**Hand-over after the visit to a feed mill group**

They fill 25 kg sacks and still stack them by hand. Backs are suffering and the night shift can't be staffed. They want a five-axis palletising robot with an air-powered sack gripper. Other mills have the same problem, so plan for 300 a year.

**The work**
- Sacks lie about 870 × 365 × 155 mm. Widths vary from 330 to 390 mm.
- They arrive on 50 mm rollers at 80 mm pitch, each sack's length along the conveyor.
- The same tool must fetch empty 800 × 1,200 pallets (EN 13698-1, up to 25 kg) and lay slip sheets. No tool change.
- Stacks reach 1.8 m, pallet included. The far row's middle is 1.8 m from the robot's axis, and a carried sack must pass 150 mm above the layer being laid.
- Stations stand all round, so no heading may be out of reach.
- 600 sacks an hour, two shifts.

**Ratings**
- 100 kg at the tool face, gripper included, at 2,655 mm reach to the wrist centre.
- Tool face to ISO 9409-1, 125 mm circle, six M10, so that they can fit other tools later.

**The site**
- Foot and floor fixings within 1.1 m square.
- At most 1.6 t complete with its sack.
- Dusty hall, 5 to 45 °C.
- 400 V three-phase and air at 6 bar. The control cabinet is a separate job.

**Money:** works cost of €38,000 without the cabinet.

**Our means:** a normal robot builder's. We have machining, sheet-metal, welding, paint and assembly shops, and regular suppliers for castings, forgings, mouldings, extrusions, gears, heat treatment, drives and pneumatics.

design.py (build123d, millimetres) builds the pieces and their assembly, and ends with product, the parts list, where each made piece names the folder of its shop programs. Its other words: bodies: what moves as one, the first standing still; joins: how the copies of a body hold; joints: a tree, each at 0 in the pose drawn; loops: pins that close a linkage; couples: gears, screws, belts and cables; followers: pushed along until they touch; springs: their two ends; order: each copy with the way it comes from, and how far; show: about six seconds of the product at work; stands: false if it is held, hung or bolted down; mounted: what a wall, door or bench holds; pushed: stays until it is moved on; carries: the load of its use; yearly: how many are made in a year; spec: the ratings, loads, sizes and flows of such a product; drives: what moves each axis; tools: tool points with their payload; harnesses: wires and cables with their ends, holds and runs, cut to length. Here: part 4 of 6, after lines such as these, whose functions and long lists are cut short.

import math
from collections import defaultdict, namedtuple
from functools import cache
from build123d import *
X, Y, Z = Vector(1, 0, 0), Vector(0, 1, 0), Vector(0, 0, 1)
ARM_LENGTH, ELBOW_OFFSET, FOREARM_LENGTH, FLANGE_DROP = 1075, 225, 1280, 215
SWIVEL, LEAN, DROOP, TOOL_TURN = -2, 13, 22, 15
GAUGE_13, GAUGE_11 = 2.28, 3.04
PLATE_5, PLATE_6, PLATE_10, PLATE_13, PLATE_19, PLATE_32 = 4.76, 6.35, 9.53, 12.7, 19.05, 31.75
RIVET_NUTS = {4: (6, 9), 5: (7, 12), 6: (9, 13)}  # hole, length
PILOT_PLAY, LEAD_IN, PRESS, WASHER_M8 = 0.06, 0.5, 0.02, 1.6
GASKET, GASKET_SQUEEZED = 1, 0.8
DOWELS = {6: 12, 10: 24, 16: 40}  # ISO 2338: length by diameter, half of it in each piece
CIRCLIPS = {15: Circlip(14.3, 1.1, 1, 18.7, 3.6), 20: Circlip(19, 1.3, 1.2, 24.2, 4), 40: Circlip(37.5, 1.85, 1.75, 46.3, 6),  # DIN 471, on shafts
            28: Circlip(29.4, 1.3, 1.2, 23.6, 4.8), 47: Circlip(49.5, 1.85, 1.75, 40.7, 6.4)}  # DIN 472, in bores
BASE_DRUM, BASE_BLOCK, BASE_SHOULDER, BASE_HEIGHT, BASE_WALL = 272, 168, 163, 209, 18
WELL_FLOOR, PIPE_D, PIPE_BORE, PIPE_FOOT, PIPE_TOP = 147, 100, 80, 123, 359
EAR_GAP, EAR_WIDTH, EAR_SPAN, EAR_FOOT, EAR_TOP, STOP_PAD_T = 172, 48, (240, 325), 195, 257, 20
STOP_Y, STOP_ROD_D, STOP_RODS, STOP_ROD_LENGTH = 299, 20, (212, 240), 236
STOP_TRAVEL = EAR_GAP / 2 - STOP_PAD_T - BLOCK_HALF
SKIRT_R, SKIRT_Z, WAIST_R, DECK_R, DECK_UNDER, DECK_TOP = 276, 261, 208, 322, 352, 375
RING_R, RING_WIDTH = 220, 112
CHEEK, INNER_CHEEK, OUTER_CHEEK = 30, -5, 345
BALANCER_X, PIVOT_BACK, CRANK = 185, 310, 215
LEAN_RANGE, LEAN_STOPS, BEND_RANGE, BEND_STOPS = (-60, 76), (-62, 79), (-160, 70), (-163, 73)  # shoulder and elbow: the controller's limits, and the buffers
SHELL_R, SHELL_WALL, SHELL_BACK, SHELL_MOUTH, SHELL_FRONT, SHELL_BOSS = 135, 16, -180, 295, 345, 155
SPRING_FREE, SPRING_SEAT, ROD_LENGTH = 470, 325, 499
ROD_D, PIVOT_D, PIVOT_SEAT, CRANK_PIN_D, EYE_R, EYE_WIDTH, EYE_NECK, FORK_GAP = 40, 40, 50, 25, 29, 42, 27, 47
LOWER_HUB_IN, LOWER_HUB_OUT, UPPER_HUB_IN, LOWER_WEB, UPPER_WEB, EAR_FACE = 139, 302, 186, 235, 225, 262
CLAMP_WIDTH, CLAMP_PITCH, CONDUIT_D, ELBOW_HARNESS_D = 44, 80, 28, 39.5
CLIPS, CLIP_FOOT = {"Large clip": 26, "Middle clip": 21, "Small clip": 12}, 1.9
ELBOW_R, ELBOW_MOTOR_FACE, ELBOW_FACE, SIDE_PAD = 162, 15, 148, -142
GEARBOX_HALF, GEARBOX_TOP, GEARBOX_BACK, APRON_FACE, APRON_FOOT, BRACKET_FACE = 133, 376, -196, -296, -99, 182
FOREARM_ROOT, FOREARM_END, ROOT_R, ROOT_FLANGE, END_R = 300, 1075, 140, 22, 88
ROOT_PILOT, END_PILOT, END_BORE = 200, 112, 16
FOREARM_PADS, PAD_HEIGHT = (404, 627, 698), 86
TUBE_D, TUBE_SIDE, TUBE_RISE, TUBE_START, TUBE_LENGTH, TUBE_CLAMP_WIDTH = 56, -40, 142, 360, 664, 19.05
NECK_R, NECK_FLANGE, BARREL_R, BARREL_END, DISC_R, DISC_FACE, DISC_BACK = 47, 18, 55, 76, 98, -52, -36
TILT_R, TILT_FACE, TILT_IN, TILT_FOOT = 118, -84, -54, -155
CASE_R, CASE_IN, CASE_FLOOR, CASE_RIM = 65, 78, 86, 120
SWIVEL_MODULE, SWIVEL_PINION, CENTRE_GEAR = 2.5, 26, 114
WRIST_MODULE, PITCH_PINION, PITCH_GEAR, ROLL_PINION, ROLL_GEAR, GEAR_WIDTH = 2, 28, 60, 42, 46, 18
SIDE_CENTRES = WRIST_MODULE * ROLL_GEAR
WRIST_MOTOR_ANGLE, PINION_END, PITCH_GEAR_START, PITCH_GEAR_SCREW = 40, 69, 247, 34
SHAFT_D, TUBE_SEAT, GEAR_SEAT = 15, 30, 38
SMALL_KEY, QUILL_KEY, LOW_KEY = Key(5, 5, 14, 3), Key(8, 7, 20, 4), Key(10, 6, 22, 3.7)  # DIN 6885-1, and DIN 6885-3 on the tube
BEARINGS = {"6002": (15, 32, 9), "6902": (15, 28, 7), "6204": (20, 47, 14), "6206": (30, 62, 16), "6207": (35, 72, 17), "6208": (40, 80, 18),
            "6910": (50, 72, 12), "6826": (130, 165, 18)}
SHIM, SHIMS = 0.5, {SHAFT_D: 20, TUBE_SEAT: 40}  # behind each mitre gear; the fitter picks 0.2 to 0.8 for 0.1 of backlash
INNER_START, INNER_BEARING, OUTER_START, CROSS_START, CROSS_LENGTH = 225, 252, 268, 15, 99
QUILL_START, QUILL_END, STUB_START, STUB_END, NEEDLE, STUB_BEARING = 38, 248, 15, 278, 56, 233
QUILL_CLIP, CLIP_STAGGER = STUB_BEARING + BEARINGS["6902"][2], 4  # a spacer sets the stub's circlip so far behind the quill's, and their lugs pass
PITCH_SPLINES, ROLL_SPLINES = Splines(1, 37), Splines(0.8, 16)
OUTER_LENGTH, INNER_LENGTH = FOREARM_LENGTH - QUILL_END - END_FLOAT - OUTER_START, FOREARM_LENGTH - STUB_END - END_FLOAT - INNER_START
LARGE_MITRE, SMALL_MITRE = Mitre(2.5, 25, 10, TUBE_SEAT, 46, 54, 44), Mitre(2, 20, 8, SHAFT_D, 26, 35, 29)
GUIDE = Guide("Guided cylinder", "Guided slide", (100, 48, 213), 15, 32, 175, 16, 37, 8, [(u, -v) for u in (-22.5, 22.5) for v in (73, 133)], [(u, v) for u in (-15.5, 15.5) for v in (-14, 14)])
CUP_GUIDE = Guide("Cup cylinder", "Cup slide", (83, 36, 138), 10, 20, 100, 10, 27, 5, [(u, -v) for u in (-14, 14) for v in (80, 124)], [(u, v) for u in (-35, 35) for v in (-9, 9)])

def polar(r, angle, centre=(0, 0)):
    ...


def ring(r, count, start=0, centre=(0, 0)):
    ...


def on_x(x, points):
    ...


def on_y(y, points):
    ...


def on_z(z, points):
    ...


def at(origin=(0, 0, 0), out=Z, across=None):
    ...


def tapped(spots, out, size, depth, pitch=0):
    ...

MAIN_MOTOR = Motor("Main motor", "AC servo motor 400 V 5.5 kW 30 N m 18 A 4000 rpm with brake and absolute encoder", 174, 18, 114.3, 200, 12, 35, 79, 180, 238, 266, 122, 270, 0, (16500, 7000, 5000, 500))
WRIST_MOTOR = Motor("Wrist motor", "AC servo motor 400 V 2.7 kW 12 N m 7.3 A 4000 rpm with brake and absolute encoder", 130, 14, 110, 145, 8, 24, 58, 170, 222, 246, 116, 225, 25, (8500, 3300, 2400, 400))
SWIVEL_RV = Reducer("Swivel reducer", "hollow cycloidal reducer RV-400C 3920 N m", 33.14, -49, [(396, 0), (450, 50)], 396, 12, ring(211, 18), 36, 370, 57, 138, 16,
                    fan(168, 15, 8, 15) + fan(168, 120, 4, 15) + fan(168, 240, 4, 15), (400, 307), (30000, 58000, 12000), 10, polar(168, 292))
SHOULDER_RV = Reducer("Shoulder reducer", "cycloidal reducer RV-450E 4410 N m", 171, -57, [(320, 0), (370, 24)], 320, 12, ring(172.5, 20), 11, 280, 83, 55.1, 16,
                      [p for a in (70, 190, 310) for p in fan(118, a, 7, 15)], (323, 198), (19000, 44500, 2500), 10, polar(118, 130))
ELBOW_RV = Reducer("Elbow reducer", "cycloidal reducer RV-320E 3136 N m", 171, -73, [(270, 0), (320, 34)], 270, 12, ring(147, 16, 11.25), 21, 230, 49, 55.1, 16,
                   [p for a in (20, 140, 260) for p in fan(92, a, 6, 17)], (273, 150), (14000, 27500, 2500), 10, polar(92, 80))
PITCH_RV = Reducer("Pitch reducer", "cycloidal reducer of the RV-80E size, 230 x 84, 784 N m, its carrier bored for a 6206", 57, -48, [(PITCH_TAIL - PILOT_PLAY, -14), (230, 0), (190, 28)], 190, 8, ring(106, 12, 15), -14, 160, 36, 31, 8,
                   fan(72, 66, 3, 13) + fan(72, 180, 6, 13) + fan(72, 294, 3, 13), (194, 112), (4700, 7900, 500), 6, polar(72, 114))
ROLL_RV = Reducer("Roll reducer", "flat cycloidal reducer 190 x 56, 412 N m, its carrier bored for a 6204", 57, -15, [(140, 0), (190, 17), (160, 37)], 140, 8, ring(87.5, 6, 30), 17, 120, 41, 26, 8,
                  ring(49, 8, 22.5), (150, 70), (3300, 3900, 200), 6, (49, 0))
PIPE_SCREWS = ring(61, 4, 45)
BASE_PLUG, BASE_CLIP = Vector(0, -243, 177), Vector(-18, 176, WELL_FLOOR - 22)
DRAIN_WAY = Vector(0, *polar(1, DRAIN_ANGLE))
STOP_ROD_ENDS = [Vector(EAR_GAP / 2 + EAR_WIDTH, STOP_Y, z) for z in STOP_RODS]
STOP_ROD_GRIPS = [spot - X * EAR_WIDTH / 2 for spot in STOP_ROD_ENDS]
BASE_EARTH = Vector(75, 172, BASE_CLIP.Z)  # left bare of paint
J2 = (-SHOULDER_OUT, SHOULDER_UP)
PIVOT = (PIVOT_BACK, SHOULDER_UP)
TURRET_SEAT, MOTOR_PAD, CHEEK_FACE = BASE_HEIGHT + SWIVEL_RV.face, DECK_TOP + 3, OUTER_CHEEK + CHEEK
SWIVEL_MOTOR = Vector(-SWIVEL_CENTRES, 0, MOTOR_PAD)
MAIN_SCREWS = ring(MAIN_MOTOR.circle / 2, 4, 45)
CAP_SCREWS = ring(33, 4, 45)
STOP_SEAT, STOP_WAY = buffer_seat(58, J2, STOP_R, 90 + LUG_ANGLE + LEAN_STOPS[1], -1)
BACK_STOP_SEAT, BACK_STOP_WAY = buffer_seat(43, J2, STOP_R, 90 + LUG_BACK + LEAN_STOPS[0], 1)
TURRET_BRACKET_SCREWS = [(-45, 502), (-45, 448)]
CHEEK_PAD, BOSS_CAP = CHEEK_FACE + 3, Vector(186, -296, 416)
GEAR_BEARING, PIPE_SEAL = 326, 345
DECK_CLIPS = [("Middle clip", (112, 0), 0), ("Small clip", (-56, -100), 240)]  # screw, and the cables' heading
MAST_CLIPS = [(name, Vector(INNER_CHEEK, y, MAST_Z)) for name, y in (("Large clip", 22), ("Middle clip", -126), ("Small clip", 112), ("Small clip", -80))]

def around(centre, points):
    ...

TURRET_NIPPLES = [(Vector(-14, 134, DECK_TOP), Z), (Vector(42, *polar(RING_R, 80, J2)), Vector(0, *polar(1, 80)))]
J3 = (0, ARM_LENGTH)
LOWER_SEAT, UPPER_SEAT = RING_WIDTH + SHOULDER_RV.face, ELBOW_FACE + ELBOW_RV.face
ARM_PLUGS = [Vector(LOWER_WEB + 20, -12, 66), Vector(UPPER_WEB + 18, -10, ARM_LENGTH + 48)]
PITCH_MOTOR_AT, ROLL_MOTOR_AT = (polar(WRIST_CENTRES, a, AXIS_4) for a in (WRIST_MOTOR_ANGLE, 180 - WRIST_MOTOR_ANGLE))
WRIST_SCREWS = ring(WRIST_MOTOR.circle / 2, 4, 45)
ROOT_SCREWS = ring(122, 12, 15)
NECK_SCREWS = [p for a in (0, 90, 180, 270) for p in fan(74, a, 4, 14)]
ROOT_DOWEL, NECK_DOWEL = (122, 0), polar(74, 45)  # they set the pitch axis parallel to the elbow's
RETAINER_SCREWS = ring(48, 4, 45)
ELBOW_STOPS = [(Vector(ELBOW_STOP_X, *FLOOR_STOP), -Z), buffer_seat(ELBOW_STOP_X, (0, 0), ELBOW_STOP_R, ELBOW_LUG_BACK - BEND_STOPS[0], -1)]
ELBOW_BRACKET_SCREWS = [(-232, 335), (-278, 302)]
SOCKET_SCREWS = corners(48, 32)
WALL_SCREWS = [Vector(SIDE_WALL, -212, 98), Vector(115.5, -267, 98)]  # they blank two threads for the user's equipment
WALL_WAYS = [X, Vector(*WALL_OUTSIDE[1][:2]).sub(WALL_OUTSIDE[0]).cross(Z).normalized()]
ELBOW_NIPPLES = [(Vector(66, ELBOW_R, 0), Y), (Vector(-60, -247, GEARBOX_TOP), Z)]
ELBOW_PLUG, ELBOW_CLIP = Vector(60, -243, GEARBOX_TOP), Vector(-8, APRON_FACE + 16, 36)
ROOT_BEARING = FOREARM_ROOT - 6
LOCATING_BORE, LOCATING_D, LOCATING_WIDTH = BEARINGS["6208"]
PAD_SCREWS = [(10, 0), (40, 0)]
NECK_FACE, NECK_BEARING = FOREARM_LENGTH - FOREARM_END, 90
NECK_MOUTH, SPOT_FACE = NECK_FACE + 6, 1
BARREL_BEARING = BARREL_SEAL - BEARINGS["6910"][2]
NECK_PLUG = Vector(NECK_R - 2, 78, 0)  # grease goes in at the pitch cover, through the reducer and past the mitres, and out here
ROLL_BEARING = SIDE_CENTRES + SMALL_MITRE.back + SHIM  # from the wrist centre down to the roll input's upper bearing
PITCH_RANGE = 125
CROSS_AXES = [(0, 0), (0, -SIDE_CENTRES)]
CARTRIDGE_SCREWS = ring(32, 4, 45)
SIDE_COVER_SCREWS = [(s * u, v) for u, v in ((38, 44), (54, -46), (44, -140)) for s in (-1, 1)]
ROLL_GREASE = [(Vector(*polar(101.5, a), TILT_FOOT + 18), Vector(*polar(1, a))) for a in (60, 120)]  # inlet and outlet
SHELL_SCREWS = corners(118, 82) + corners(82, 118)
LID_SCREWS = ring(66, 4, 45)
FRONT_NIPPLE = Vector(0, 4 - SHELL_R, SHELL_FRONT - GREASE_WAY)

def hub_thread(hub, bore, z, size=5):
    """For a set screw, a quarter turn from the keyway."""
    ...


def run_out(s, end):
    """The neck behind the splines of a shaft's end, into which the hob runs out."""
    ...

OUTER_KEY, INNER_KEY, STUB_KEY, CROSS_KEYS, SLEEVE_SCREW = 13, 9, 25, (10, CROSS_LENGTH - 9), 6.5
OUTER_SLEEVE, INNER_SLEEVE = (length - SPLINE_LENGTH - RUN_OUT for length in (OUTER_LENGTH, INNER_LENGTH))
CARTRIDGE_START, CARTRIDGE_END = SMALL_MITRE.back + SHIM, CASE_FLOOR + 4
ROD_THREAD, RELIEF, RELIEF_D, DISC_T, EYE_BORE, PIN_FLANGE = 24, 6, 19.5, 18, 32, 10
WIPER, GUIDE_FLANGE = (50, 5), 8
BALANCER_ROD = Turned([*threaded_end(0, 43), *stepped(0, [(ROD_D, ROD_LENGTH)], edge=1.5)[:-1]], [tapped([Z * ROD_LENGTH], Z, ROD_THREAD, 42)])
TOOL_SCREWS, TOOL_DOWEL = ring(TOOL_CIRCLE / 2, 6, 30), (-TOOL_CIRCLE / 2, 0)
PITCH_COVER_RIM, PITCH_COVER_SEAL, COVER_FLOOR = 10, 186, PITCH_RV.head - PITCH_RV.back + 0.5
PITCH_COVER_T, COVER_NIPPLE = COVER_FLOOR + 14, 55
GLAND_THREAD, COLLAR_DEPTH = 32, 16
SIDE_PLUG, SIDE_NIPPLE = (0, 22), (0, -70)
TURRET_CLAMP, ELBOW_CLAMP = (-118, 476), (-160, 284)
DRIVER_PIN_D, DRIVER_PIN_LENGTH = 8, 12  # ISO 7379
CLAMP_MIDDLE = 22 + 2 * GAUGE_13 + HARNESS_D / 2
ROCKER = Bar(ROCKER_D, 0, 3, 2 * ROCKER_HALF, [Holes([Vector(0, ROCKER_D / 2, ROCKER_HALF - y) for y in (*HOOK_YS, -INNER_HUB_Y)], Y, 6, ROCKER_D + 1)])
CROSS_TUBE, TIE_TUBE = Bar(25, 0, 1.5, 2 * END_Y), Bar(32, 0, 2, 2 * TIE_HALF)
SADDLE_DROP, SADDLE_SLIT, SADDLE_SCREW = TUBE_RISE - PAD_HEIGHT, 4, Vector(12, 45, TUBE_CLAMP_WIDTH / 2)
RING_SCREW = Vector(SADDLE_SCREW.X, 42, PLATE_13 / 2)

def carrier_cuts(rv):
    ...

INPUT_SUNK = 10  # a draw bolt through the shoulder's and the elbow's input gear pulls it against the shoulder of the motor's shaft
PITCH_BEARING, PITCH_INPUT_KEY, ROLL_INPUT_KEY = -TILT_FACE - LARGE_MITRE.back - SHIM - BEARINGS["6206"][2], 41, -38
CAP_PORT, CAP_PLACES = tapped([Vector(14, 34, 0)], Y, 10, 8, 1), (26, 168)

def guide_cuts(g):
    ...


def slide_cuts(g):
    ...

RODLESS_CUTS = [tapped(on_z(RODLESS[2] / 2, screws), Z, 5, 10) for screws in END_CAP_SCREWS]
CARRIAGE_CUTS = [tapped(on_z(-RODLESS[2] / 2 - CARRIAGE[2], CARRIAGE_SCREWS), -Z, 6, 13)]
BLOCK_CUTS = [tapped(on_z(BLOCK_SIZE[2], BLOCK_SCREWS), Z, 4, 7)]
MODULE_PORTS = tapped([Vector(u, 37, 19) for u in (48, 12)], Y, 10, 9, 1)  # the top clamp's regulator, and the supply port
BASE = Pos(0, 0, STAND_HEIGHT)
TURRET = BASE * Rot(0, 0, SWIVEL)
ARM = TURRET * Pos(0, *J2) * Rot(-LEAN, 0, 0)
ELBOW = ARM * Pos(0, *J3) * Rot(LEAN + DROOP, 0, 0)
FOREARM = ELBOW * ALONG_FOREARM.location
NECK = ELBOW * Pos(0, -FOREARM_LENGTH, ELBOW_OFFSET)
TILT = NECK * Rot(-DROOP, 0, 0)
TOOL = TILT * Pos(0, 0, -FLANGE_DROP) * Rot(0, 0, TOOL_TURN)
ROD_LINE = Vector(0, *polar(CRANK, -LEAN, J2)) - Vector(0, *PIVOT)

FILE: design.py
ROD_SHOULDER = ROD_LINE.length - EYE_NECK - ROD_LENGTH
SPRING_FITTED = SPRING_SEAT - ROD_SHOULDER
BALANCER = TURRET * at((BALANCER_X, *PIVOT), ROD_LINE.normalized(), -X)

# ================================================================ Parts list
YELLOW, GREY, WHITE, BLACK, RED = "#e6a112 paint", "#45453f paint", "#e6e4dc paint", "#1c1c1e paint", "#a8202a plastic"
STEEL, BLACKENED, ALUMINIUM, STAINLESS = "mild steel S235", "blackened steel", "aluminium 6061-T6", "stainless steel 304"
MADE = [
    ("cast iron", GREY, "Base"),
    ("ductile iron", YELLOW, "Turret, Lower arm, Balancer shell, Balancer front"),
    ("aluminium A356", YELLOW, "Elbow housing, Forearm, Wrist body, Tilting housing"),
    ("case-hardening steel 16MnCr5", "steel", "Swivel pinion, Pitch pinion, Roll pinion, Pitch gear, Roll gear, Roll stub"),
    ("steel C45", "steel", "Outer shaft, Gear spacer, Stub spacer, Bearing cartridge, Spring disc"),
    ("hardened shaft steel", "steel", "Cross shaft, Balancer rod, Stop rod"),
    ("alloy steel 42CrMo4", "steel", "Inner shaft, Pitch quill, Pitch sleeve, Roll sleeve"),
    ("alloy steel 42CrMo4", BLACKENED, "Pivot pin, Crank pin, Rod eye, Tool flange"),
    ("alloy steel 42CrMo4", "zinc steel", "Rocker shaft"),
    ("phosphor bronze", "bronze", "Pivot bush, Eye bush, Guide bush"),
    ("spring steel", BLACKENED, "Balancer spring, Inner spring"),
    (STEEL, BLACKENED, "Cable pipe, Bearing retainer, End washer, Edge strip, Centring spigot"),
    ("structural steel S355", BLACKENED, "Stop block"),
    (STEEL, GREY, "Connector panel"),
    (STEEL, YELLOW, "Arm cover, Turret bracket, Elbow bracket, Bracket spacer, Balancer lid, Harness clamp, Elbow clamp"),
    (STEEL, WHITE, "Stand top, Stand foot, Stand leg, Stand rail, Top plate, Strut, Beam, Spine, "
                   "Cylinder stud, Hub, Hook hub, Lever, Strut post, Cross tube, Tie tube, Cup hanger, Front hanger, Rear hanger"),
    ("structural steel S355", WHITE, "Gripper cheek, End plate, Long hook arm, Short hook arm, Hook bar, Hook, Hook toe, Short hook"),
    ("rubber NBR", "black rubber", "Side gasket, Stop pad"),
    (STAINLESS, "stainless steel", "Fixed plate, Finger"),
    ("aluminium 5052-H32", "aluminium", "Moving plate"),  # a sheet that bends well
    (ALUMINIUM, YELLOW, "Pitch cover, Side cover"),
    (ALUMINIUM, WHITE, "Tube clamp, Tube ring, Tube collar, Cup bar, Cup pad, Cup bar cap, Rack arm, Rail bed"),
    (ALUMINIUM, GREY, "Conduit tube"),
    (ALUMINIUM, "aluminium", "Plate block, Top pad, Finger bar, Rack driver")]
PIECES = {name: {"folder": name.lower().replace(" ", "_"), "material": material, "finish": finish} for material, finish, names in MADE for name in names.split(", ")}


def male(d, pitch, start, end):
    return [{"male": True, "d": d, "pitch": pitch, "from": Z * start, "to": Z * end}]


def female(cuts):
    return [{"male": False, "d": f.thread, "pitch": f.pitch, "from": spot, "to": spot - f.out * f.thread_depth} for f in cuts for spot in f.spots]


def buy(piece, bought, finish, material, grams, **more):
    PIECES[piece] = {"bought": bought, "finish": finish, "material": material, "grams": grams, **more}


PIECES["Balancer rod"]["threads"] = male(ROD_THREAD, 3, -RELIEF, -43) + female(BALANCER_ROD.cuts)
PIECES["Rod eye"]["threads"] = male(ROD_THREAD, 3, -EYE_NECK - RELIEF, -EYE_NECK - 36)
for m in (MAIN_MOTOR, WRIST_MOTOR):
    buy(m.name, m.bought, BLACK, "steel", m.grams[0])
    buy(m.name + " rotor", m.bought, "steel", "steel", m.grams[1], threads=female([tapped([Z * m.shaft_length], Z, 8, 20)]))
    buy(m.name + " brake", m.bought, BLACK, "steel", m.grams[2])
    buy(m.name + " encoder", m.bought, RED, "PBT-GF30", m.grams[3])
for rv in (SWIVEL_RV, SHOULDER_RV, ELBOW_RV, PITCH_RV, ROLL_RV):
    buy(rv.name + " case", rv.bought, BLACK, "steel", rv.grams[0])
    buy(rv.name + " carrier", rv.bought, BLACKENED, "steel", rv.grams[1], threads=female(carrier_cuts(rv)))
    buy(rv.name + " input", rv.bought, "steel", "steel", rv.grams[2])
for part, share in (("inner", 0.3), ("outer", 0.7)):
    for (number, size), grams in zip(BEARINGS.items(), (30, 16, 106, 200, 290, 370, 130, 780)):
        buy(f"Bearing {number} {part}", "ball bearing {}-2RS C3 {} x {} x {}".format(number, *size), "steel", "steel", round(grams * share))  # C3: the tight seats take up part of the clearance
PIECES.update({"Washer M20": {"bought": "ISO7089 M20"}, "Washer M8": {"bought": "ISO7089 M8"}, "Pad screw": {"bought": "ISO10642 M8x20"},
               "End screw": {"bought": "ISO7380 M6x12"}, "Bed screw": {"bought": "ISO7380 M8x20", "finish": BLACKENED}, "Lock nut": {"bought": "ISO4035 M10"}})
DOWEL_NAMES, DIAMOND_NAMES = {10: "Dowel", 16: "Large dowel"}, {6: "Small diamond pin", 10: "Middle diamond pin"}
PIECES.update({name: {"bought": f"ISO2338 {d}x{DOWELS[d]}"} for d, name in DOWEL_NAMES.items()})
for (d, name), grams in zip(DIAMOND_NAMES.items(), (2, 12)):
    buy(name, f"hardened locating pin {d} x {DOWELS[d]} with a diamond head", "steel", "steel", grams)
buy("Diamond pin", "hardened locating pin 16 x 40 with a diamond head", "steel", "steel", 50)
for (d, c), grams in zip(CIRCLIPS.items(), (0.8, 1.4, 6.5, 1.9, 7.5)):
    buy(f"Circlip {d}", f"circlip DIN {471 if c.groove < d else 472} {d} x {c.thickness}", BLACKENED, "spring steel", grams, flexible=True)
for (d, outside), grams in zip(SHIMS.items(), (0.5, 2.1)):
    buy(f"Shim {d}", f"shim ring {d} x {outside} x {SHIM}", "steel", "spring steel", grams)
for name, d in CLIPS.items():
    buy(name, f"rubber-lined cable clip {d}", "zinc steel", "steel", 20)
buy("Needle bearing", "needle bearing HK1512", "steel", "steel", 11)
buy("Large mitre gear", "hardened mitre gear module 2.5, 25 teeth", "steel", "steel", 300, threads=female([hub_thread(LARGE_MITRE.hub, TUBE_SEAT, LARGE_MITRE.screw)]))
buy("Small mitre gear", "hardened mitre gear module 2, 20 teeth", "steel", "steel", 80, threads=female([hub_thread(SMALL_MITRE.hub, SHAFT_D, SMALL_MITRE.screw)]))
buy("Hub washer", "polymer thrust washer 20 x 30 x 2", "black plastic", "acetal (POM)", 1)
buy("Large washer M6", "washer ISO 7093 6 x 18 x 1.6", "zinc steel", "steel", 3)
buy("Washer M16", "hardened washer ISO 7092 16 x 28 x 2.5", BLACKENED, "steel", 8)
for (size, (_, length)), grams in zip(RIVET_NUTS.items(), (1.1, 1.8, 3.6)):
    buy(f"Rivet nut M{size}", f"flush blind rivet nut M{size}", "zinc steel", "steel", grams, threads=female([tapped([Z * 0], Z, size, length)]))
buy("Tube grommet", "edge bushing for tube 56 x 3", "black plastic", "PA6", 10)
buy("Key", "parallel key DIN 6885 A 5 x 5 x 14", "steel", "steel", 3)
buy("Large key", "parallel key DIN 6885 A 8 x 7 x 20", "steel", "steel", 8)
buy("Quill key", "parallel key DIN 6885 AB 8 x 7 x 16", "steel", "steel", 7)
buy("Low key", "parallel key DIN 6885-3 A 10 x 6 x 22", "steel", "steel", 9)
buy("Pipe bushing", "bell-mouth edge bushing for pipe 100 x 10", "black plastic", "PA6", 45)
buy("Hose bushing", "edge bushing for a hole of 22", "black plastic", "PA6", 1)
buy("Boss cap", "rubber blanking plug for a hole of 40", "black rubber", "rubber NBR", 18)
buy("Pipe seal", "shaft seal 100 x 125 x 12", "black rubber", "rubber NBR", 60)
buy("Input seal", "shaft seal 55 x 72 x 10", "black rubber", "rubber FKM", 25)
buy("Barrel seal", "shaft seal 50 x 72 x 8", "black rubber", "rubber FKM", 25)
buy("Rod wiper", "metal-cased wiper seal 40 x 50 x 5", "black rubber", "rubber NBR", 10)
buy("Rod nut", "prevailing-torque nut DIN 980 M24", "zinc steel", "steel", 110, threads=female([tapped([Z * 21], Z, ROD_THREAD, 21)]))
buy("Stop buffer", "rubber buffer 64 x 12 with M10 stud", "#3a2a26 rubber", "rubber NBR", 90, threads=male(10, 1.5, 0, -16))
buy("Small buffer", "rubber buffer 40 x 12 with M8 stud", "#3a2a26 rubber", "rubber NBR", 35, threads=male(8, 1.25, 0, -13))
buy("Grease nipple", "grease nipple DIN 71412 M6", "zinc steel", "steel", 4, threads=male(6, 1, 0, -5))
buy("Pin nipple", "grease nipple DIN 71412 M10 x 1", "zinc steel", "steel", 8, threads=male(10, 1, 0, -5.5))
buy("Grease plug", "screw plug DIN 908 M10 x 1", BLACKENED, "steel", 8, threads=male(10, 1, 0, -6))
buy("Power socket", "heavy-duty bulkhead socket Han 24 B with six modules: three of 4 x 40 A, 830 V and three of 8 x 16 A, 400 V", "grey paint", "aluminium", 330)
buy("Panel socket", "heavy-duty bulkhead socket Han 16 B with a 40 x 10 A insert", "grey paint", "aluminium", 240)
buy("Air inlet", "push-in bulkhead fitting M16 x 1 for 8 mm hose", "nickel", "brass", 30, threads=male(16, 1, 0, -16))
buy("Battery box", "battery box for 4 D cells, with 1 A fuse", "black plastic", "ABS", 120)
buy("Battery lid", "battery box lid", "black plastic", "ABS", 45)
buy("Cell", "alkaline D cell 1.5 V", "steel", "steel", 140)
buy("Tool socket", "tool connector for 24 V and air, with side-entry hood", "#8d8d86 paint", "aluminium", 380)
buy("Conduit gland", "conduit elbow gland 90 degrees M32 x 1.5", "black plastic", "PA6", 40, threads=male(GLAND_THREAD, 1.5, 0, -11))
buy("Shaft bush", "flanged polymer plain bearing 20 x 23", "black plastic", "acetal (POM)", 3)
buy("Spring pin", "spring pin ISO 8752 6 x 36", BLACKENED, "spring steel", 5)
buy("Shoulder screw", "shoulder screw ISO 7379 12 x 20 M10", BLACKENED, "steel", 40, threads=male(10, 1.5, 0, -14))
buy("Driver screw", f"shoulder screw ISO 7379 {DRIVER_PIN_D} x {DRIVER_PIN_LENGTH} M6", BLACKENED, "steel", 12, threads=male(6, 1, 0, -11))
AIR_CYLINDER, GUIDED_CYLINDER = "air cylinder 40 x 100 with eyes, 6 bar", "guided air cylinder 32 x 175 with stop collar, 6 bar"
buy("Cylinder", AIR_CYLINDER, "aluminium", "aluminium", 400)
buy("Cylinder rear cap", AIR_CYLINDER, BLACK, "aluminium", 110, threads=female([CAP_PORT]))
buy("Cylinder front cap", AIR_CYLINDER, BLACK, "aluminium", 110, threads=female([CAP_PORT]))
buy("Cylinder rod", AIR_CYLINDER, "chrome", "steel", 350)
for g, bought, grams in ((GUIDE, GUIDED_CYLINDER, (2100, 1400)), (CUP_GUIDE, "guided air cylinder 20 x 100, 6 bar", (800, 450))):
    buy(g.name, bought, "aluminium", "aluminium", grams[0], threads=female(guide_cuts(g)))
    buy(g.slide, bought, "chrome", "steel", grams[1], threads=female(slide_cuts(g)))
RODLESS_CYLINDER, BALL_RAIL = "rodless air cylinder 25 x 300, both ports at one end, 6 bar", "ball rail guide size 15 x 460 with two sealed blocks, C 11.4 kN each"
buy("Rack cylinder", RODLESS_CYLINDER, "#3c342c paint", "aluminium", 1100, threads=female(RODLESS_CUTS))
buy("Rack carriage", RODLESS_CYLINDER, "aluminium", "aluminium", 220, threads=female(CARRIAGE_CUTS))
buy("Ball rail", BALL_RAIL, "steel", "steel", 670)
buy("Rail block", BALL_RAIL, "steel", "steel", 180, threads=female(BLOCK_CUTS))
buy("Slot switch", "magnetic cylinder switch 24 V PNP with its clamp for a 5 mm slot, M8 lead", "black plastic", "PA6", 3)
buy("Band switch", "magnetic cylinder switch 24 V PNP for a round barrel, M8 lead", "black plastic", "PA6", 3)
buy("Switch band", "stainless band clip 8 x 0.5 for a 40 mm cylinder", "steel", "stainless steel", 5, flexible=True)
buy("Flow control", "elbow flow control valve M10 x 1 for 6 mm hose", "brass", "brass", 22, threads=male(10, 1, 0, -6))
buy("Stroke collar", GUIDED_CYLINDER, "steel", "steel", 40)
for bar in (ROCKER, TIE_TUBE):
    buy(f"Tube plug {bar.width}", f"ribbed plug for tube {bar.width} x {bar.wall}", "black plastic", "LDPE", 2)
buy("Valve block", "IO-Link valve terminal 24 V: six bistable 5/2 valves with two exhaust throttles each, and a vacuum ejector with its own valve", "#2a2a2c plastic", "aluminium", 1100, threads=female([MODULE_PORTS]))
buy("Clamp regulator", "cartridge pressure regulator M10 x 1, set to 2 bar", "#2a2a2c plastic", "aluminium", 45, threads=male(10, 1, 0, -7))
buy("Inlet check valve", "cartridge non-return valve M10 x 1 with pressure monitor", "nickel", "brass", 50, threads=male(10, 1, 0, -7))
buy("Junction box", "junction box with conduit inlet and an IO-Link hub for 13 inputs, with an extension port for the valves", "#c9c9c4 plastic", "PA6", 200)
buy("Sack sensor", "diffuse optical sensor 24 V", "black plastic", "ABS", 25)
buy("Suction cup", "suction cup 56 with M10 x 1 stem", "#a5561e rubber", "rubber NBR", 45, threads=male(10, 1, 0, -6))
buy("Vacuum fitting", "push-in fitting M10 x 1 for 6 mm hose", "nickel", "brass", 12, threads=male(10, 1, 0, -6))
buy("Sack", "filled sack 25 kg", "#e9e7e4 plastic", "fabric", 25000, prop=True)

# ================================================================ Where each copy goes, and in what order
# Thread locker on the screws of turning parts, the studs and the rod eye, and sealant under the bearing cartridges and on plugs and air threads, are not drawn
PLACES, BODIES, JOINS, JOINTS, COUPLES, LOOPS, DRIVES = defaultdict(list), defaultdict(list), [], [], [], [], []


def point(frame, spot=(0, 0, 0)):
    return (frame * Pos(spot)).position


def way(frame, direction):
    return point(frame, direction) - point(frame)


def place_of(copy):
    piece, _, number = copy.rpartition("-")
    return PLACES[piece][int(number) - 1]


class Stage:
    """A sub-assembly: copies are put in turn, in a link's frame and on a body."""

    def __init__(self, name, frame, body):
        self.name, self.frame, self.body, self.steps = name, frame, body, []

    def on(self, frame, body):
        self.frame, self.body = frame, body

    def copy(self, piece, place, body=None):
        PLACES[piece].append(self.frame * place)
        name = f"{piece}-{len(PLACES[piece])}"
        BODIES[body or self.body].append(name)
        return name

    def step(self, names, side=None, travel=60):
        self.steps.append({"put": names, **({"from": way(self.frame, side), "travel": travel} if side else {})})

    def put(self, piece, place, side=None, travel=60, body=None, **joins):
        name = self.copy(piece, place, body)
        self.step([name], side, travel)
        JOINS.extend([name, other, how] for how, others in joins.items() for other in ([others] if isinstance(others, str) else others))
        return name

    def many(self, piece, spots, out, travel=30, body=None):
        self.step([self.copy(piece, at(spot, out), body) for spot in spots], out, travel)

    def brought(self, piece, spots, out, travel, then):
        self.steps += [{"put": [self.copy(piece, at(spot, out))], "path": [way(self.frame, out * travel), way(self.frame, then(spot))]} for spot in spots]

    def screws(self, size, length, spots, out, body=None, travel=0, then=None):
        """then: for screws that are brought in from the side, the second move of each one's way."""
        piece = f"Screw M{size}x{length}"
        PIECES[piece] = {"bought": f"ISO4762 M{size}x{length}", "finish": BLACKENED}
        if then:
            self.brought(piece, spots, out, travel or length + size + 1, then)
        else:
            self.many(piece, spots, out, travel or length + 1, body)

    def set_screw(self, place, d, z, body=None, size=5, travel=12):
        """In a hub at that place; its tip bears on a shaft of diameter d."""
        length = 6 if size == 4 else 5 if d == SHAFT_D else 8
        PIECES[f"Set screw M{size}x{length}"] = {"bought": f"ISO4026 M{size}x{length}", "finish": BLACKENED}
        self.put(f"Set screw M{size}x{length}", place * at((0, d / 2 + length, z), Y), way(place, Y), travel, body)

    def end_screw(self, spot, out, body=None):
        self.many("Large washer M6", [spot], out, body=body)
        self.many("End screw", [spot + out * 1.6], out, body=body)

    def rivet_nuts(self, size, spots, out, tube):
        for spot in spots:
            self.put(f"Rivet nut M{size}", at(spot, out), out, 20, crimp=tube)

    def clip(self, piece, spot, out, across, travel=30):
        self.put(piece, at(spot, out, across), out, travel)
        self.screws(6, 12, [spot + out * CLIP_FOOT], out, travel=travel)

    def o_ring(self, bore, z, side, body=None):
        PIECES[f"O-ring {bore}"] = {"bought": f"ORING {bore}x2"}
        self.put(f"O-ring {bore}", at(Z * z - side * 0.75), side, 150, body)

    def bearing(self, number, place, side, inner, outer, travel=90):
        """inner, outer: the body of each ring and the copy that it is pressed on or into, or None where it floats."""
        names = [self.copy(f"Bearing {number} {part}", place, body) for part, (body, _) in (("inner", inner), ("outer", outer))]
        # Where a seat is drawn at the ring's own size, the fit is a transition fit
        JOINS.extend([name, seat, "press"] for name, (_, seat) in zip(names, (inner, outer)) if seat)
        self.step(names, side, travel)

    def circlip(self, d, z, side):
        self.put(f"Circlip {d}", at(Z * z, side), side, 45)

    def dowel(self, d, spot, out, into, body=None):
        self.put(DOWEL_NAMES[d], at(spot - out * DOWELS[d] / 2, out), out, DOWELS[d], body, press=into)

    def diamond_pin(self, d, spot, out, into, body=None):
        """Beside a pilot on the frame's Z."""
        self.put(DIAMOND_NAMES[d], at(spot - out * DOWELS[d] / 2, out, outward(spot).normalized()), out, DOWELS[d], body, press=into)

    def retainer(self, spot, out):
        self.put("Bearing retainer", at(spot, out), out)
        self.screws(5, 12, [point(at(spot, out), p) for p in on_z(GAUGE_11, RETAINER_SCREWS)], out)

    def take(self, other, side, travel):
        self.steps.append({"group": other.name, "steps": other.steps})
        self.step(["@" + other.name], side, travel)


def outward(spot):
    return Vector(spot.X, spot.Y) * 1.5


def hinge(name, on, moves, frame, axis=Z, **more):
    JOINTS.append({"name": name, "type": "hinge", "on": on, "moves": moves, "at": point(frame), "axis": way(frame, axis), **more})


def slide(name, on, moves, frame, axis, travel):
    JOINTS.append({"name": name, "type": "slide", "on": on, "moves": moves, "at": point(frame), "axis": way(frame, axis), "range": travel})


def meshed(frame, teeth, mate, mate_teeth, pitch_point):
    """The frame, turned about its Z until a gear in it meshes with the gear in the frame "mate"."""
    here, there = (point(f.inverse(), pitch_point) for f in (frame, mate))
    same_way = way(frame, Z.cross(here)).dot(way(mate, Z.cross(there))) > 0
    angle = lambda p: math.degrees(math.atan2(p.Y, p.X))
    return frame * Rot(0, 0, (angle(here) - (180 + (1 if same_way else -1) * angle(there) * mate_teeth) / teeth) % (360 / teeth))


def gears(follows, drive, follower, driver, ratio, pitch_point):
    """Couples two shafts whose gears move together at the pitch point."""
    a, b = (next(j["axis"].cross(pitch_point - j["at"]) for j in JOINTS if j["name"] == name) for name in (follows, drive))
    COUPLES.append({"follows": follows, "drive": drive, "ratio": math.copysign(ratio, a.dot(b)), "between": [follower, driver]})


def motor_unit(m, axis, frame, body, pinion=None, length=0):
    """A motor with its O-ring and pinion. Gives the stage, the stator, the rotor and the pinion."""
    unit, shaft = Stage(axis + " motor", frame, body), axis + " rotor"
    parts = [unit.copy(m.name + part, at(), shaft if part == " rotor" else None) for part in ("", " rotor", " brake", " encoder")]
    unit.step(parts)
    unit.o_ring(m.seal, 0, Z)
    hinge(shaft, body, shaft, frame)
    if pinion:
        pinion = unit.put(pinion, at(), Z, 90, shaft)
        unit.put("End washer", at(Z * length), Z, 20, shaft)
        unit.screws(8, 25 if m is MAIN_MOTOR else 30, [Z * (length + PLATE_5)], Z, shaft)
    return unit, parts[:2], pinion


def reducer_unit(rv, axis, frame, case_body, carrier_body, input_frame=None, carrier_frame=None, input_on=None):
    unit, shaft = Stage(axis + " reducer", frame, case_body), axis + (" input" if input_frame else " rotor")
    parts = [unit.copy(rv.name + " case", at()), unit.copy(rv.name + " carrier", frame.inverse() * carrier_frame, carrier_body),
             unit.copy(rv.name + " input", frame.inverse() * (input_frame or frame), shaft)]
    unit.step(parts)
    unit.o_ring(rv.seals[0], 0, Z if rv is PITCH_RV else -Z)
    for bore in rv.seals[1:]:
        unit.o_ring(bore, rv.face, Z, carrier_body)
    unit.diamond_pin(rv.dowel, point(frame.inverse() * carrier_frame, (*rv.dowel_at, rv.face)), Z, parts[1], carrier_body)
    if input_frame:
        hinge(shaft, input_on or case_body, shaft, frame)
    COUPLES.append({"follows": shaft, "drive": axis, "ratio": 1 - rv.ratio if input_on else rv.ratio, "between": [parts[2], parts[rv not in (ELBOW_RV, PITCH_RV)]], "unit": True})
    return unit


def drive(joint, by, rated, peak, speed, **more):
    DRIVES.append({"joint": joint, "by": by, "rated": rated, "peak": peak, "speed": speed, **more})


# ---------------------------------------------------------------- The five axes
# The elbow's 230 degrees against the lower arm and the shoulder's 136 give 366 against the horizon.
ELBOW_BEND, WRIST_BEND = LEAN + DROOP, 90 - DROOP
ROLL_FRAME = TILT * at(Z * TILT_FOOT, -Z)
hinge("swivel", "base", "turret", TURRET * Pos(0, 0, BASE_HEIGHT), range=[-180 - SWIVEL, 180 - SWIVEL])
hinge("shoulder", "turret", "lower arm", ARM * Pos(X * RING_WIDTH), X, range=[LEAN + a for a in LEAN_RANGE])
hinge("elbow", "lower arm", "forearm", ELBOW * Pos(X * ELBOW_FACE), X, range=[a - ELBOW_BEND for a in BEND_RANGE])
hinge("pitch", "forearm", "wrist", TILT * Pos(X * TILT_FACE), X, range=[-PITCH_RANGE - WRIST_BEND, PITCH_RANGE - WRIST_BEND])
hinge("roll", "wrist", "gripper", ROLL_FRAME, range=[TOOL_TURN - 360, TOOL_TURN + 360])

# ---------------------------------------------------------------- Base; the arm is built and wired on trestles, with its underside open
robot = Stage("robot", BASE, "base")
base = robot.put("Base", at())
robot.o_ring(PIPE_D, WELL_FLOOR, Z)
pipe = robot.put("Cable pipe", at(Z * WELL_FLOOR), Z, 80)
robot.screws(6, 16, on_z(WELL_FLOOR + 6, PIPE_SCREWS), Z)
for z, out in ((PIPE_FOOT, -Z), (PIPE_TOP, Z)):
    robot.put("Pipe bushing", at(Z * z, out), out, 30, press=pipe)
robot.many("Grease plug", [BASE_PLUG], DRAIN_WAY)
stop_pads = [robot.put("Stop pad", at((side * EAR_GAP / 2, STOP_Y, 0), -X * side, -Y * side), Z, 70) for side in (-1, 1)]
stop_block = robot.put("Stop block", at(Y * (STOP_Y + PLATE_32 / 2), -Y), Z, 70, "stop block")
for spot, grip in zip(STOP_ROD_ENDS, STOP_ROD_GRIPS):
    robot.put("Stop rod", at(spot - X, -X), X, STOP_ROD_LENGTH + 5, press=[base, *stop_pads])
    robot.set_screw(Pos(grip), STOP_ROD_D, 0, travel=22)
slide("stop block", "base", "stop block", BASE * Pos(0, STOP_Y, STOP_RODS[0]), X, [-STOP_TRAVEL, STOP_TRAVEL])

# ---------------------------------------------------------------- Swivel
swivel_frame = BASE * at(Z * BASE_HEIGHT)
robot.take(reducer_unit(SWIVEL_RV, "swivel", swivel_frame, "base", "turret", swivel_frame, TURRET * at(Z * BASE_HEIGHT), "turret"), Z, 220)
robot.screws(12, 55, on_z(BASE_HEIGHT + SWIVEL_RV.head, SWIVEL_RV.holes), Z)
robot.on(TURRET, "turret")
robot.bearing("6826", at(Z * GEAR_BEARING), Z, ("swivel input", "Swivel reducer input-1"), ("turret", None))
turret = Stage("turret", TURRET, "turret")
turret.put("Turret", at())
turret.put("Pipe seal", at(Z * PIPE_SEAL), -Z, 110, press="Turret-1")
turret.put("Input seal", at((10, *J2), X), -X, press="Turret-1")
turret.put("Boss cap", at(BOSS_CAP, -Y), -Y, 20, press="Turret-1")
robot.take(turret, Z, 120)
robot.many("Washer M16", on_z(DECK_TOP, SWIVEL_RV.carrier_holes), Z)
robot.screws(16, 130, on_z(DECK_TOP + 2.5, SWIVEL_RV.carrier_holes), Z)
mesh = point(TURRET, (-SWIVEL_MODULE * CENTRE_GEAR / 2, 0, 310))
unit, by, pinion = motor_unit(MAIN_MOTOR, "swivel", TURRET * at(SWIVEL_MOTOR, -Z), "turret", "Swivel pinion", 82)
PLACES["Swivel reducer input"] = [meshed(swivel_frame, CENTRE_GEAR, unit.frame, SWIVEL_PINION, mesh)]
gears("swivel rotor", "swivel input", pinion, "Swivel reducer input-1", CENTRE_GEAR / SWIVEL_PINION, mesh)
robot.take(unit, Z, 110)
robot.screws(12, 35, [SWIVEL_MOTOR + Vector(*p, MAIN_MOTOR.flange) for p in MAIN_SCREWS], Z)
drive("swivel", by, 3380, 7800, 130, brake=True)

# ---------------------------------------------------------------- Shoulder
robot.take(reducer_unit(SHOULDER_RV, "shoulder", TURRET * at((RING_WIDTH, *J2), X), "turret", "lower arm", carrier_frame=ARM * at(X * RING_WIDTH, X)), X, 120)
robot.screws(12, 30, on_x(RING_WIDTH + SHOULDER_RV.head, around(J2, SHOULDER_RV.holes)), X)
unit, by, _ = motor_unit(MAIN_MOTOR, "shoulder", TURRET * at((0, *J2), X), "turret")
robot.take(unit, -X, 100)
robot.screws(12, 35, on_x(-MAIN_MOTOR.flange, around(J2, MAIN_SCREWS)), -X)
robot.screws(8, 120, [Vector(LOWER_SEAT - INPUT_SUNK, *J2)], X, "shoulder rotor")
drive("shoulder", by, 4100, 11000, 130, brake=True)
robot.many("Stop buffer", [STOP_SEAT], STOP_WAY, 18)
robot.many("Small buffer", [BACK_STOP_SEAT], BACK_STOP_WAY, 18)
for spot, out in TURRET_NIPPLES:
    robot.many("Grease nipple", [spot], out)
robot.on(ARM, "lower arm")
robot.put("Lower arm", at(), X, 300)
robot.screws(16, 65, on_x(LOWER_WEB, SHOULDER_RV.carrier_holes), X)
robot.many("Grease plug", ARM_PLUGS, X)

# ---------------------------------------------------------------- Balancer
balancer = Stage("balancer", BALANCER, "balancer")
front = balancer.put("Balancer front", at())
bush = balancer.put("Guide bush", at(Z * SHELL_FRONT), Z, 110, press=front)
balancer.put("Rod wiper", at(Z * (SHELL_FRONT + GUIDE_FLANGE - WIPER[1])), Z, 20, press=bush)

balancer.many("Pin nipple", [FRONT_NIPPLE], -Y)
balancer.put("Balancer rod", at(Z * ROD_SHOULDER), Z, 520, "balancer rod")
SPRINGS = [balancer.put(name, at(Z * ROD_SHOULDER), -Z, 500) for name in ("Balancer spring", "Inner spring")]
balancer.put("Spring disc", at(Z * ROD_SHOULDER), -Z, 60, "balancer rod")
balancer.put("Rod nut", at(Z * (ROD_SHOULDER - DISC_T), -Z), -Z, 40, "balancer rod")
eye = balancer.put("Rod eye", at(Z * ROD_LINE.length), Z, 50, "balancer rod")
balancer.put("Eye bush", at(Z * ROD_LINE.length, X), X, 50, "balancer rod", press=eye)
shell = balancer.put("Balancer shell", at(), -Z, 460)
balancer.screws(12, 55, on_z(SHELL_FRONT - 13, SHELL_SCREWS), Z)
balancer.put("Balancer lid", at(Z * SHELL_BACK, -Z), -Z)
balancer.screws(6, 16, on_z(SHELL_BACK - PLATE_6, LID_SCREWS), -Z)
for out in (X, -X):
    balancer.put("Pivot bush", at(out * SHELL_BOSS, out), out, press=shell)
robot.on(TURRET, "turret")
robot.take(balancer, Vector(0, 0.6, 0.8), 450)
for x, out in ((CHEEK_FACE + 1, X), (INNER_CHEEK - 1, -X)):
    robot.put("Pivot pin", at((x, *PIVOT), out), out, 70)
    robot.screws(6, 16, on_x(x + 4 * out.X, around(PIVOT, CAP_SCREWS)), out)
    robot.many("Pin nipple", [Vector(x, *PIVOT) + out * PIN_FLANGE], out)
robot.on(ARM, "lower arm")
robot.put("Crank pin", at((EAR_FACE, CRANK, 0), X), X, 125)
robot.screws(6, 16, on_x(EAR_FACE + 4, around((CRANK, 0), CAP_SCREWS)), X)
robot.many("Pin nipple", [Vector(EAR_FACE + PIN_FLANGE, CRANK, 0)], X)
hinge("balancer swing", "turret", "balancer", BALANCER, X)
slide("balancer stroke", "balancer", "balancer rod", BALANCER * Pos(0, 0, SHELL_MOUTH), Z, [-10, 195])
LOOPS.append({"between": ["balancer rod", "lower arm"], "at": point(BALANCER, Z * ROD_LINE.length), "axis": way(ARM, X)})

# ---------------------------------------------------------------- Elbow
elbow = Stage("elbow", ELBOW, "forearm")
housing = elbow.put("Elbow housing", at())
for spot, out in ELBOW_STOPS:
    elbow.many("Small buffer", [spot], out, 18)
elbow.put("Input seal", at(X * (ELBOW_MOTOR_FACE + 10), X), -X, press=housing)
elbow.take(reducer_unit(ELBOW_RV, "elbow", ELBOW * at(X * ELBOW_FACE, X), "forearm", "lower arm", carrier_frame=ARM * at((ELBOW_FACE, *J3), X)), X, 140)
elbow.screws(12, 45, on_x(ELBOW_FACE + ELBOW_RV.head, ELBOW_RV.holes), X)
PLACES["Elbow reducer input"] = [ELBOW * at(X * ELBOW_FACE, X, -Z)]
unit, by, _ = motor_unit(MAIN_MOTOR, "elbow", ELBOW * at(X * ELBOW_MOTOR_FACE, X, -Z), "forearm")
elbow.take(unit, -X, 100)
elbow.screws(12, 40, on_x(ELBOW_MOTOR_FACE - MAIN_MOTOR.flange, MAIN_SCREWS), -X)
elbow.screws(8, 110, [X * (UPPER_SEAT - INPUT_SUNK)], X, "elbow rotor")
drive("elbow", by, 3100, 7800, 130, brake=True)
for spot, out in ELBOW_NIPPLES:
    elbow.many("Grease nipple", [spot], out)
elbow.many("Grease plug", [ELBOW_PLUG], Z)
for spot, out in zip(WALL_SCREWS, WALL_WAYS):
    elbow.screws(6, 10, [spot], out)
elbow.put("Tool socket", at(Y * APRON_FACE, -Y), -Y)
elbow.screws(5, 16, on_y(APRON_FACE - 4, SOCKET_SCREWS), -Y)
robot.take(elbow, -X, 150)
robot.screws(16, 55, on_x(UPPER_WEB, around(J3, ELBOW_RV.carrier_holes)), X)

# ---------------------------------------------------------------- The wrist's gear trains: each shaft's frame, turned into mesh
pitch_motor, roll_motor = (ELBOW * at((u, GEARBOX_BACK, v), -Y) for u, v in (PITCH_MOTOR_AT, ROLL_MOTOR_AT))
large, small = (g.module * g.teeth / 2 for g in (LARGE_MITRE, SMALL_MITRE))
pitch_mesh = point(FOREARM, (*polar(WRIST_MODULE * PITCH_GEAR / 2, WRIST_MOTOR_ANGLE), 256))
roll_mesh = point(FOREARM, (*polar(WRIST_MODULE * ROLL_GEAR / 2, 180 - WRIST_MOTOR_ANGLE), 234))
large_mesh, small_mesh = point(NECK, (-large, large, 0)), point(NECK, (small, small, 0))
side_mesh, lower_mesh = point(TILT, (105, 0, -SIDE_CENTRES / 2)), point(TILT, (small, 0, -SIDE_CENTRES - small))
TO_APEX = at(Z * FOREARM_LENGTH, -Z)
outer_frame = meshed(FOREARM, PITCH_GEAR, pitch_motor, PITCH_PINION, pitch_mesh)
inner_frame = meshed(FOREARM, ROLL_GEAR, roll_motor, ROLL_PINION, roll_mesh)
pitch_mitre = meshed(NECK * at(out=-X), LARGE_MITRE.teeth, outer_frame * TO_APEX, LARGE_MITRE.teeth, large_mesh)
upper_frame = meshed(TILT * at(out=X), SMALL_MITRE.teeth, inner_frame * TO_APEX, SMALL_MITRE.teeth, small_mesh)
lower_frame = meshed(TILT * at(-Z * SIDE_CENTRES, X), ROLL_GEAR, upper_frame, ROLL_GEAR, side_mesh)
roll_mitre = meshed(TILT * at(-Z * SIDE_CENTRES, -Z), SMALL_MITRE.teeth, lower_frame, SMALL_MITRE.teeth, lower_mesh)


def keyed(stage, gear, place, side, shaft, d, z, key="Key"):
    """A key in the shaft, and a gear pressed on over it."""
    stage.put(key, at((d / 2, 0, z), X), X, 10, press=shaft)
    return stage.put(gear, place, side, 45, press=shaft)


def mitred(stage, g, shaft, z, key="Key"):
    """Shim, key and mitre gear, in a frame at the gear's apex."""
    stage.put(f"Shim {g.bore}", at(Z * g.back), -Z, 45)
    gear = keyed(stage, "Large mitre gear" if g is LARGE_MITRE else "Small mitre gear", at(), -Z, shaft, g.bore, z, key)
    stage.set_screw(at(), g.bore, g.screw)
    return gear


def long_shaft(name, frame, start, sleeve, sleeve_at, splines, screw):
    unit = Stage(name.lower(), frame, name.lower())
    shaft = unit.put(name, at(Z * start))
    unit.put(sleeve, at(Z * (start + sleeve_at)), Z)
    unit.set_screw(at(Z * (start + sleeve_at)), run_out(splines, 0).floor, SLEEVE_SCREW, size=screw)
    return unit, shaft


# ---------------------------------------------------------------- Forearm: each long shaft is located at the elbow end, and floats in splines at the wrist
forearm = Stage("forearm", FOREARM, "forearm")
tube = forearm.put("Forearm", at())
forearm.diamond_pin(10, Vector(*ROOT_DOWEL, FOREARM_ROOT), -Z, tube)
forearm.diamond_pin(10, Vector(*NECK_DOWEL, FOREARM_END), Z, tube)
forearm.o_ring(END_PILOT, FOREARM_END, Z)
unit, outer = long_shaft("Outer shaft", outer_frame, OUTER_START, "Pitch sleeve", OUTER_SLEEVE, PITCH_SPLINES, 5)
unit.bearing("6208", at(Z * ROOT_BEARING), -Z, ("outer shaft", outer), ("forearm", tube))
forearm.take(unit, -Z, OUTER_LENGTH + 40)
forearm.retainer(Z * ROOT_BEARING, -Z)
forearm.on(outer_frame, "outer shaft")
pitch_gear = keyed(forearm, "Pitch gear", at(Z * PITCH_GEAR_START), -Z, outer, GEAR_SEAT, OUTER_START + OUTER_KEY, "Low key")
forearm.set_screw(at(Z * PITCH_GEAR_START), GEAR_SEAT, PITCH_GEAR_SCREW)
unit, inner = long_shaft("Inner shaft", inner_frame, INNER_START, "Roll sleeve", INNER_SLEEVE, ROLL_SPLINES, 4)
unit.bearing("6204", at(Z * INNER_BEARING), -Z, ("inner shaft", inner), ("outer shaft", None))
unit.circlip(20, INNER_BEARING, -Z)
forearm.take(unit, -Z, INNER_LENGTH + 40)
forearm.circlip(47, INNER_BEARING, -Z)
forearm.on(inner_frame, "inner shaft")
roll_gear = keyed(forearm, "Roll gear", at(Z * INNER_START), -Z, inner, SHAFT_D, INNER_START + INNER_KEY)
forearm.end_screw(Z * INNER_START, -Z)
hinge("outer shaft", "forearm", "outer shaft", FOREARM * Pos(Z * ROOT_BEARING))
hinge("inner shaft", "forearm", "inner shaft", FOREARM * Pos(Z * INNER_BEARING))
robot.on(FOREARM, "forearm")
robot.o_ring(ROOT_PILOT, FOREARM_ROOT, Z)
robot.take(forearm, Z, 100)
robot.screws(12, 40, on_z(FOREARM_ROOT + ROOT_FLANGE - 1, ROOT_SCREWS), Z)
wrist_pinions = []
for axis, frame, ratings in (("pitch", pitch_motor, (780, 1960, 170)), ("roll", roll_motor, (410, 1030, 360))):
    unit, by, pinion = motor_unit(WRIST_MOTOR, axis, frame, "forearm", axis.capitalize() + " pinion", PINION_END)
    wrist_pinions.append(pinion)
    robot.on(frame, "forearm")
    robot.take(unit, -Z, 90)
    robot.screws(8, 25, on_z(-WRIST_MOTOR.flange, WRIST_SCREWS), -Z)
    drive(axis, by, *ratings, brake=True, **({"with": "pitch"} if axis == "roll" else {}))

# ---------------------------------------------------------------- Wrist
wrist = Stage("wrist", TILT, "wrist")
wrist.put("Tilting housing", at())
unit = reducer_unit(ROLL_RV, "roll", ROLL_FRAME, "wrist", "gripper", roll_mitre * at(Z * (-TILT_FOOT - SIDE_CENTRES)), ROLL_FRAME * Rot(0, 0, -TOOL_TURN))
shaft = "Roll reducer input-1"
unit.bearing("6204", at(Z * ROLL_RV.face, -Z), Z, ("roll input", shaft), ("gripper", "Roll reducer carrier-1"))
unit.bearing("6204", at(Z * (TILT_FOOT + ROLL_BEARING)), -Z, ("roll input", shaft), ("wrist", None))
unit.on(roll_mitre, "roll input")
last_mitre = mitred(unit, SMALL_MITRE, shaft, ROLL_INPUT_KEY - TILT_FOOT - SIDE_CENTRES)
wrist.take(unit, -Z, 70)
wrist.screws(8, 30, on_z(TILT_FOOT - ROLL_RV.head, ROLL_RV.holes), -Z)
(inlet, inlet_way), (outlet, outlet_way) = ROLL_GREASE
wrist.many("Grease nipple", [inlet], inlet_way)
wrist.screws(6, 8, [outlet], outlet_way)
neck = Stage("wrist body", NECK, "forearm")
wrist_body = neck.put("Wrist body", at())
neck.bearing("6910", at(X * BARREL_BEARING, X), X, ("wrist", "Bearing cartridge-1"), ("forearm", wrist_body))
neck.put("Barrel seal", at(X * BARREL_END, -X), X, press=wrist_body)
neck.many("Grease plug", [NECK_PLUG], X)
# The wrist's own two shafts go in on the bench, where both mitre pairs are shimmed.
quill_unit, stub_unit = Stage("pitch quill", outer_frame * TO_APEX, "outer shaft"), Stage("roll stub", inner_frame * TO_APEX, "inner shaft")
quill, stub = quill_unit.put("Pitch quill", at()), stub_unit.put("Roll stub", at())
quill_unit.put("Needle bearing", at(Z * NEEDLE), Z, QUILL_END, press=quill)
quill_unit.bearing("6207", at(Z * NECK_BEARING), -Z, ("outer shaft", quill), ("forearm", None))
quill_unit.bearing("6208", at(Z * NECK_MOUTH, -Z), Z, ("outer shaft", quill), ("forearm", None))
quill_unit.circlip(LOCATING_BORE, NECK_MOUTH, Z)
stub_unit.bearing("6902", at(Z * STUB_BEARING), Z, ("inner shaft", stub), ("outer shaft", None))
quill_unit.take(stub_unit, Z, QUILL_END)
quill_unit.circlip(28, QUILL_CLIP, Z)
quill_unit.on(stub_unit.frame, "inner shaft")
quill_unit.put("Stub spacer", at(Z * QUILL_CLIP), Z, 45)
quill_unit.circlip(SHAFT_D, QUILL_CLIP + CLIP_STAGGER, Z)
quill_unit.put(f"Circlip {SHAFT_D}", at(Z * CARTRIDGE_START), -Z, 45)
quill_unit.put(f"Shim {SHAFT_D}", at(Z * SMALL_MITRE.back), -Z, 45)
quill_unit.put("Key", at((SHAFT_D / 2, 0, STUB_KEY), X), X, 10, press=stub)
quill_unit.on(outer_frame * TO_APEX, "outer shaft")
outer_mitre = mitred(quill_unit, LARGE_MITRE, quill, LARGE_MITRE.back - QUILL_KEY.length / 2, "Quill key")
quill_unit.on(stub_unit.frame, "inner shaft")
inner_mitre = quill_unit.put("Small mitre gear", at(), -Z, 45, press=stub)  # its own thrust keeps it on its shim
neck.take(quill_unit, Y, NECK_MOUTH)
neck.retainer(Y * NECK_MOUTH, Y)
wrist.take(neck, Z, 240)
pitch_frame = TILT * at(X * TILT_FACE, X)
unit = reducer_unit(PITCH_RV, "pitch", pitch_frame, "wrist", "forearm", pitch_mitre * at(-Z * TILT_FACE, -Z), NECK * at(X * TILT_FACE, X), "forearm")
shaft = "Pitch reducer input-1"
unit.o_ring(PITCH_COVER_SEAL, PITCH_RV.head, -Z)
unit.bearing("6206", at(Z * PITCH_BEARING), Z, ("pitch input", shaft), ("forearm", "Pitch reducer carrier-1"))
unit.bearing("6002", at(Z * PITCH_RV.back, -Z), -Z, ("pitch input", shaft), ("wrist", None))
unit.on(pitch_mitre, "pitch input")
input_mitre = mitred(unit, LARGE_MITRE, shaft, -TILT_FACE - PITCH_INPUT_KEY, "Large key")
wrist.take(unit, -X, 80)
wrist.put("Pitch cover", at(X * (TILT_FACE + PITCH_RV.head), -X), -X)
wrist.screws(8, 45, on_x(TILT_FACE + PITCH_RV.head - PITCH_COVER_RIM, PITCH_RV.holes), -X)
wrist.many("Grease nipple", on_x(TILT_FACE + PITCH_RV.head - PITCH_COVER_T, [(0, COVER_NIPPLE)]), -X)
wrist.on(NECK, "forearm")
wrist.many("Washer M8", on_x(DISC_BACK - SPOT_FACE, PITCH_RV.carrier_holes[:6]), X)
wrist.screws(8, 25, on_x(DISC_BACK - SPOT_FACE + WASHER_M8, PITCH_RV.carrier_holes[:6]), X)
sideways = lambda spot: Vector(0, spot.Y, spot.Z) * 0.7 + way(NECK.inverse() * TILT, Y) * math.copysign(90, way(TILT.inverse() * NECK, spot).Y)
wrist.brought("Washer M8", on_x(DISC_BACK - SPOT_FACE, PITCH_RV.carrier_holes[6:]), X, 30, sideways)
wrist.screws(8, 25, on_x(DISC_BACK - SPOT_FACE + WASHER_M8, PITCH_RV.carrier_holes[6:]), X, then=sideways)
wrist.on(TILT, "wrist")
cross_shafts, cross_mitres = [], []
for name, centre, frame in zip(("upper shaft", "lower shaft"), CROSS_AXES, (upper_frame, lower_frame)):
    unit = Stage(name + " cartridge", TILT * at((0, *centre), X), "wrist")
    cartridge = unit.put("Bearing cartridge", at())
    unit.on(frame, name)
    cross_shafts.append(shaft := unit.put("Cross shaft", at(Z * CROSS_START), Z, 90))
    unit.bearing("6002", at(Z * CARTRIDGE_START), -Z, (name, shaft), ("wrist", cartridge))
    unit.bearing("6002", at(Z * (CARTRIDGE_END - 9)), Z, (name, shaft), ("wrist", cartridge))
    cross_mitres.append(mitred(unit, SMALL_MITRE, shaft, CROSS_START + CROSS_KEYS[0]))
    unit.put("Gear spacer", at(Z * CARTRIDGE_END), Z)
    unit.put("Key", at((SHAFT_D / 2, 0, CROSS_START + CROSS_KEYS[1]), X), X, 10, press=shaft)
    hinge(name, "wrist", name, frame * Pos(Z * 60))
    wrist.take(unit, X, 110)
    wrist.screws(5, 12, on_x(CARTRIDGE_END, around(centre, CARTRIDGE_SCREWS)), X)
side_gears = [wrist.put("Roll gear", TILT.inverse() * frame * at(Z * (CARTRIDGE_END + 6)), X, 30, name, press=shaft)
              for name, frame, shaft in zip(("upper shaft", "lower shaft"), (upper_frame, lower_frame), cross_shafts)]
for name, spot in zip(("upper shaft", "lower shaft"), on_x(CROSS_START + CROSS_LENGTH, CROSS_AXES)):
    wrist.end_screw(spot, X, name)
cover_seat = CASE_RIM + GASKET_SQUEEZED
wrist.put("Side gasket", at(X * CASE_RIM, X), X)
wrist.put("Side cover", at(X * cover_seat, X), X)
wrist.screws(5, 16, on_x(cover_seat + PLATE_6, SIDE_COVER_SCREWS), X)
wrist.many("Grease plug", on_x(cover_seat + PLATE_6, [SIDE_PLUG]), X)
wrist.many("Grease nipple", on_x(cover_seat + PLATE_6, [SIDE_NIPPLE]), X)
wrist.on(TOOL, "gripper")
flange = wrist.put("Tool flange", at(), -Z)
wrist.screws(8, 25, on_z(9, ROLL_RV.carrier_holes), -Z)
wrist.dowel(10, Vector(TOOL_DOWEL), -Z, flange)
robot.on(FOREARM, "forearm")
robot.take(wrist, Z, 120)
robot.screws(10, 35, on_z(FOREARM_END + NECK_FLANGE, NECK_SCREWS), Z, then=outward)
gears("outer shaft", "pitch input", outer_mitre, input_mitre, 1, large_mesh)
gears("pitch rotor", "outer shaft", wrist_pinions[0], pitch_gear, PITCH_GEAR / PITCH_PINION, pitch_mesh)
gears("lower shaft", "roll input", cross_mitres[1], last_mitre, 1, lower_mesh)
gears("upper shaft", "lower shaft", *side_gears, 1, side_mesh)
# The inner shaft and the roll motor also turn back by the pitch angle, as the wrist is a differential
gears("inner shaft", "upper shaft", inner_mitre, cross_mitres[0], 1, small_mesh)
gears("roll rotor", "inner shaft", wrist_pinions[1], roll_gear, ROLL_GEAR / ROLL_PINION, roll_mesh)

# ---------------------------------------------------------------- Conduit tube, harness clamps and cover
TUBE_FRAME = FOREARM * Pos(TUBE_SIDE, TUBE_RISE, 0)
robot.on(TUBE_FRAME, "forearm")
saddles = [robot.put("Tube clamp", at(Z * (s - TUBE_CLAMP_WIDTH / 2)), Y) for s in FOREARM_PADS[::2]]
robot.screws(6, 20, [Vector(u - TUBE_SIDE, 10 - SADDLE_DROP, s) for s in FOREARM_PADS[::2] for u, _ in PAD_SCREWS], Y)
robot.put("Conduit tube", at(Z * TUBE_START), Z, 380, clamp=saddles)
robot.screws(6, 25, [Vector(SADDLE_SCREW.X, SADDLE_SCREW.Y, s) for s in FOREARM_PADS[::2]], X)
TUBE_END = TUBE_START + TUBE_LENGTH
for z, side, travel in ((TUBE_START, -Z, 16), (TUBE_END - COLLAR_DEPTH, Z, 40)):
    robot.put("Tube ring", at(Z * z, -side), side, travel, clamp="Conduit tube-1")
    robot.screws(6, 25, [point(at(Z * z, -side), RING_SCREW)], X)
robot.put("Tube collar", at(Z * TUBE_END), Z)
for a in (235, 305):
    robot.set_screw(Rot(0, 0, a - 90), TUBE_D, TUBE_END - COLLAR_DEPTH / 2, size=6)
robot.put("Tube grommet", at(Z * TUBE_START, -Z), -Z, 14, press="Conduit tube-1")
robot.put("Conduit gland", at(Z * (TUBE_END + 12)) * Rot(0, 0, 58), Z, 20)

robot.on(BASE, "base")
robot.clip("Large clip", BASE_CLIP, -Z, X, 150)
robot.screws(6, 10, [BASE_EARTH - Z], -Z, travel=150)
earth_screw, = robot.steps[-1]["put"]
robot.on(TURRET, "turret")
for name, spot in MAST_CLIPS:
    robot.clip(name, spot, -X, -Y)
for name, spot, heading in DECK_CLIPS:
    robot.clip(name, Vector(*spot, DECK_TOP), Z, Vector(*polar(1, heading - 90)))
robot.on(ELBOW, "forearm")
robot.clip("Middle clip", ELBOW_CLIP, Y, Z)
CLAMP_CENTRED = Pos(-CLAMP_MIDDLE, 0, 0)
for name, frame, body, x, centre, holes in (("Turret bracket", TURRET, "turret", CHEEK_FACE, TURRET_CLAMP, TURRET_BRACKET_SCREWS),
                                            ("Elbow bracket", ELBOW, "forearm", BRACKET_FACE, ELBOW_CLAMP, ELBOW_BRACKET_SCREWS)):
    unit = Stage(name.lower(), frame, body)
    unit.put(name, at(X * x, X))
    unit.put("Elbow clamp" if frame is ELBOW else "Harness clamp", at((x, *centre), -X, Z) * CLAMP_CENTRED, -X)
    unit.screws(6, 8, on_x(x - GAUGE_13, around(centre, ring(CLAMP_PITCH / 2, 2, 90))), -X)
    robot.on(frame, body)
    if frame is ELBOW:
        robot.many("Bracket spacer", on_x(ELBOW_FACE, holes), X)
    robot.take(unit, X, 80)
    robot.screws(8, 55 if frame is ELBOW else 16, on_x(x + PLATE_6, holes), X)
robot.on(ARM, "lower arm")
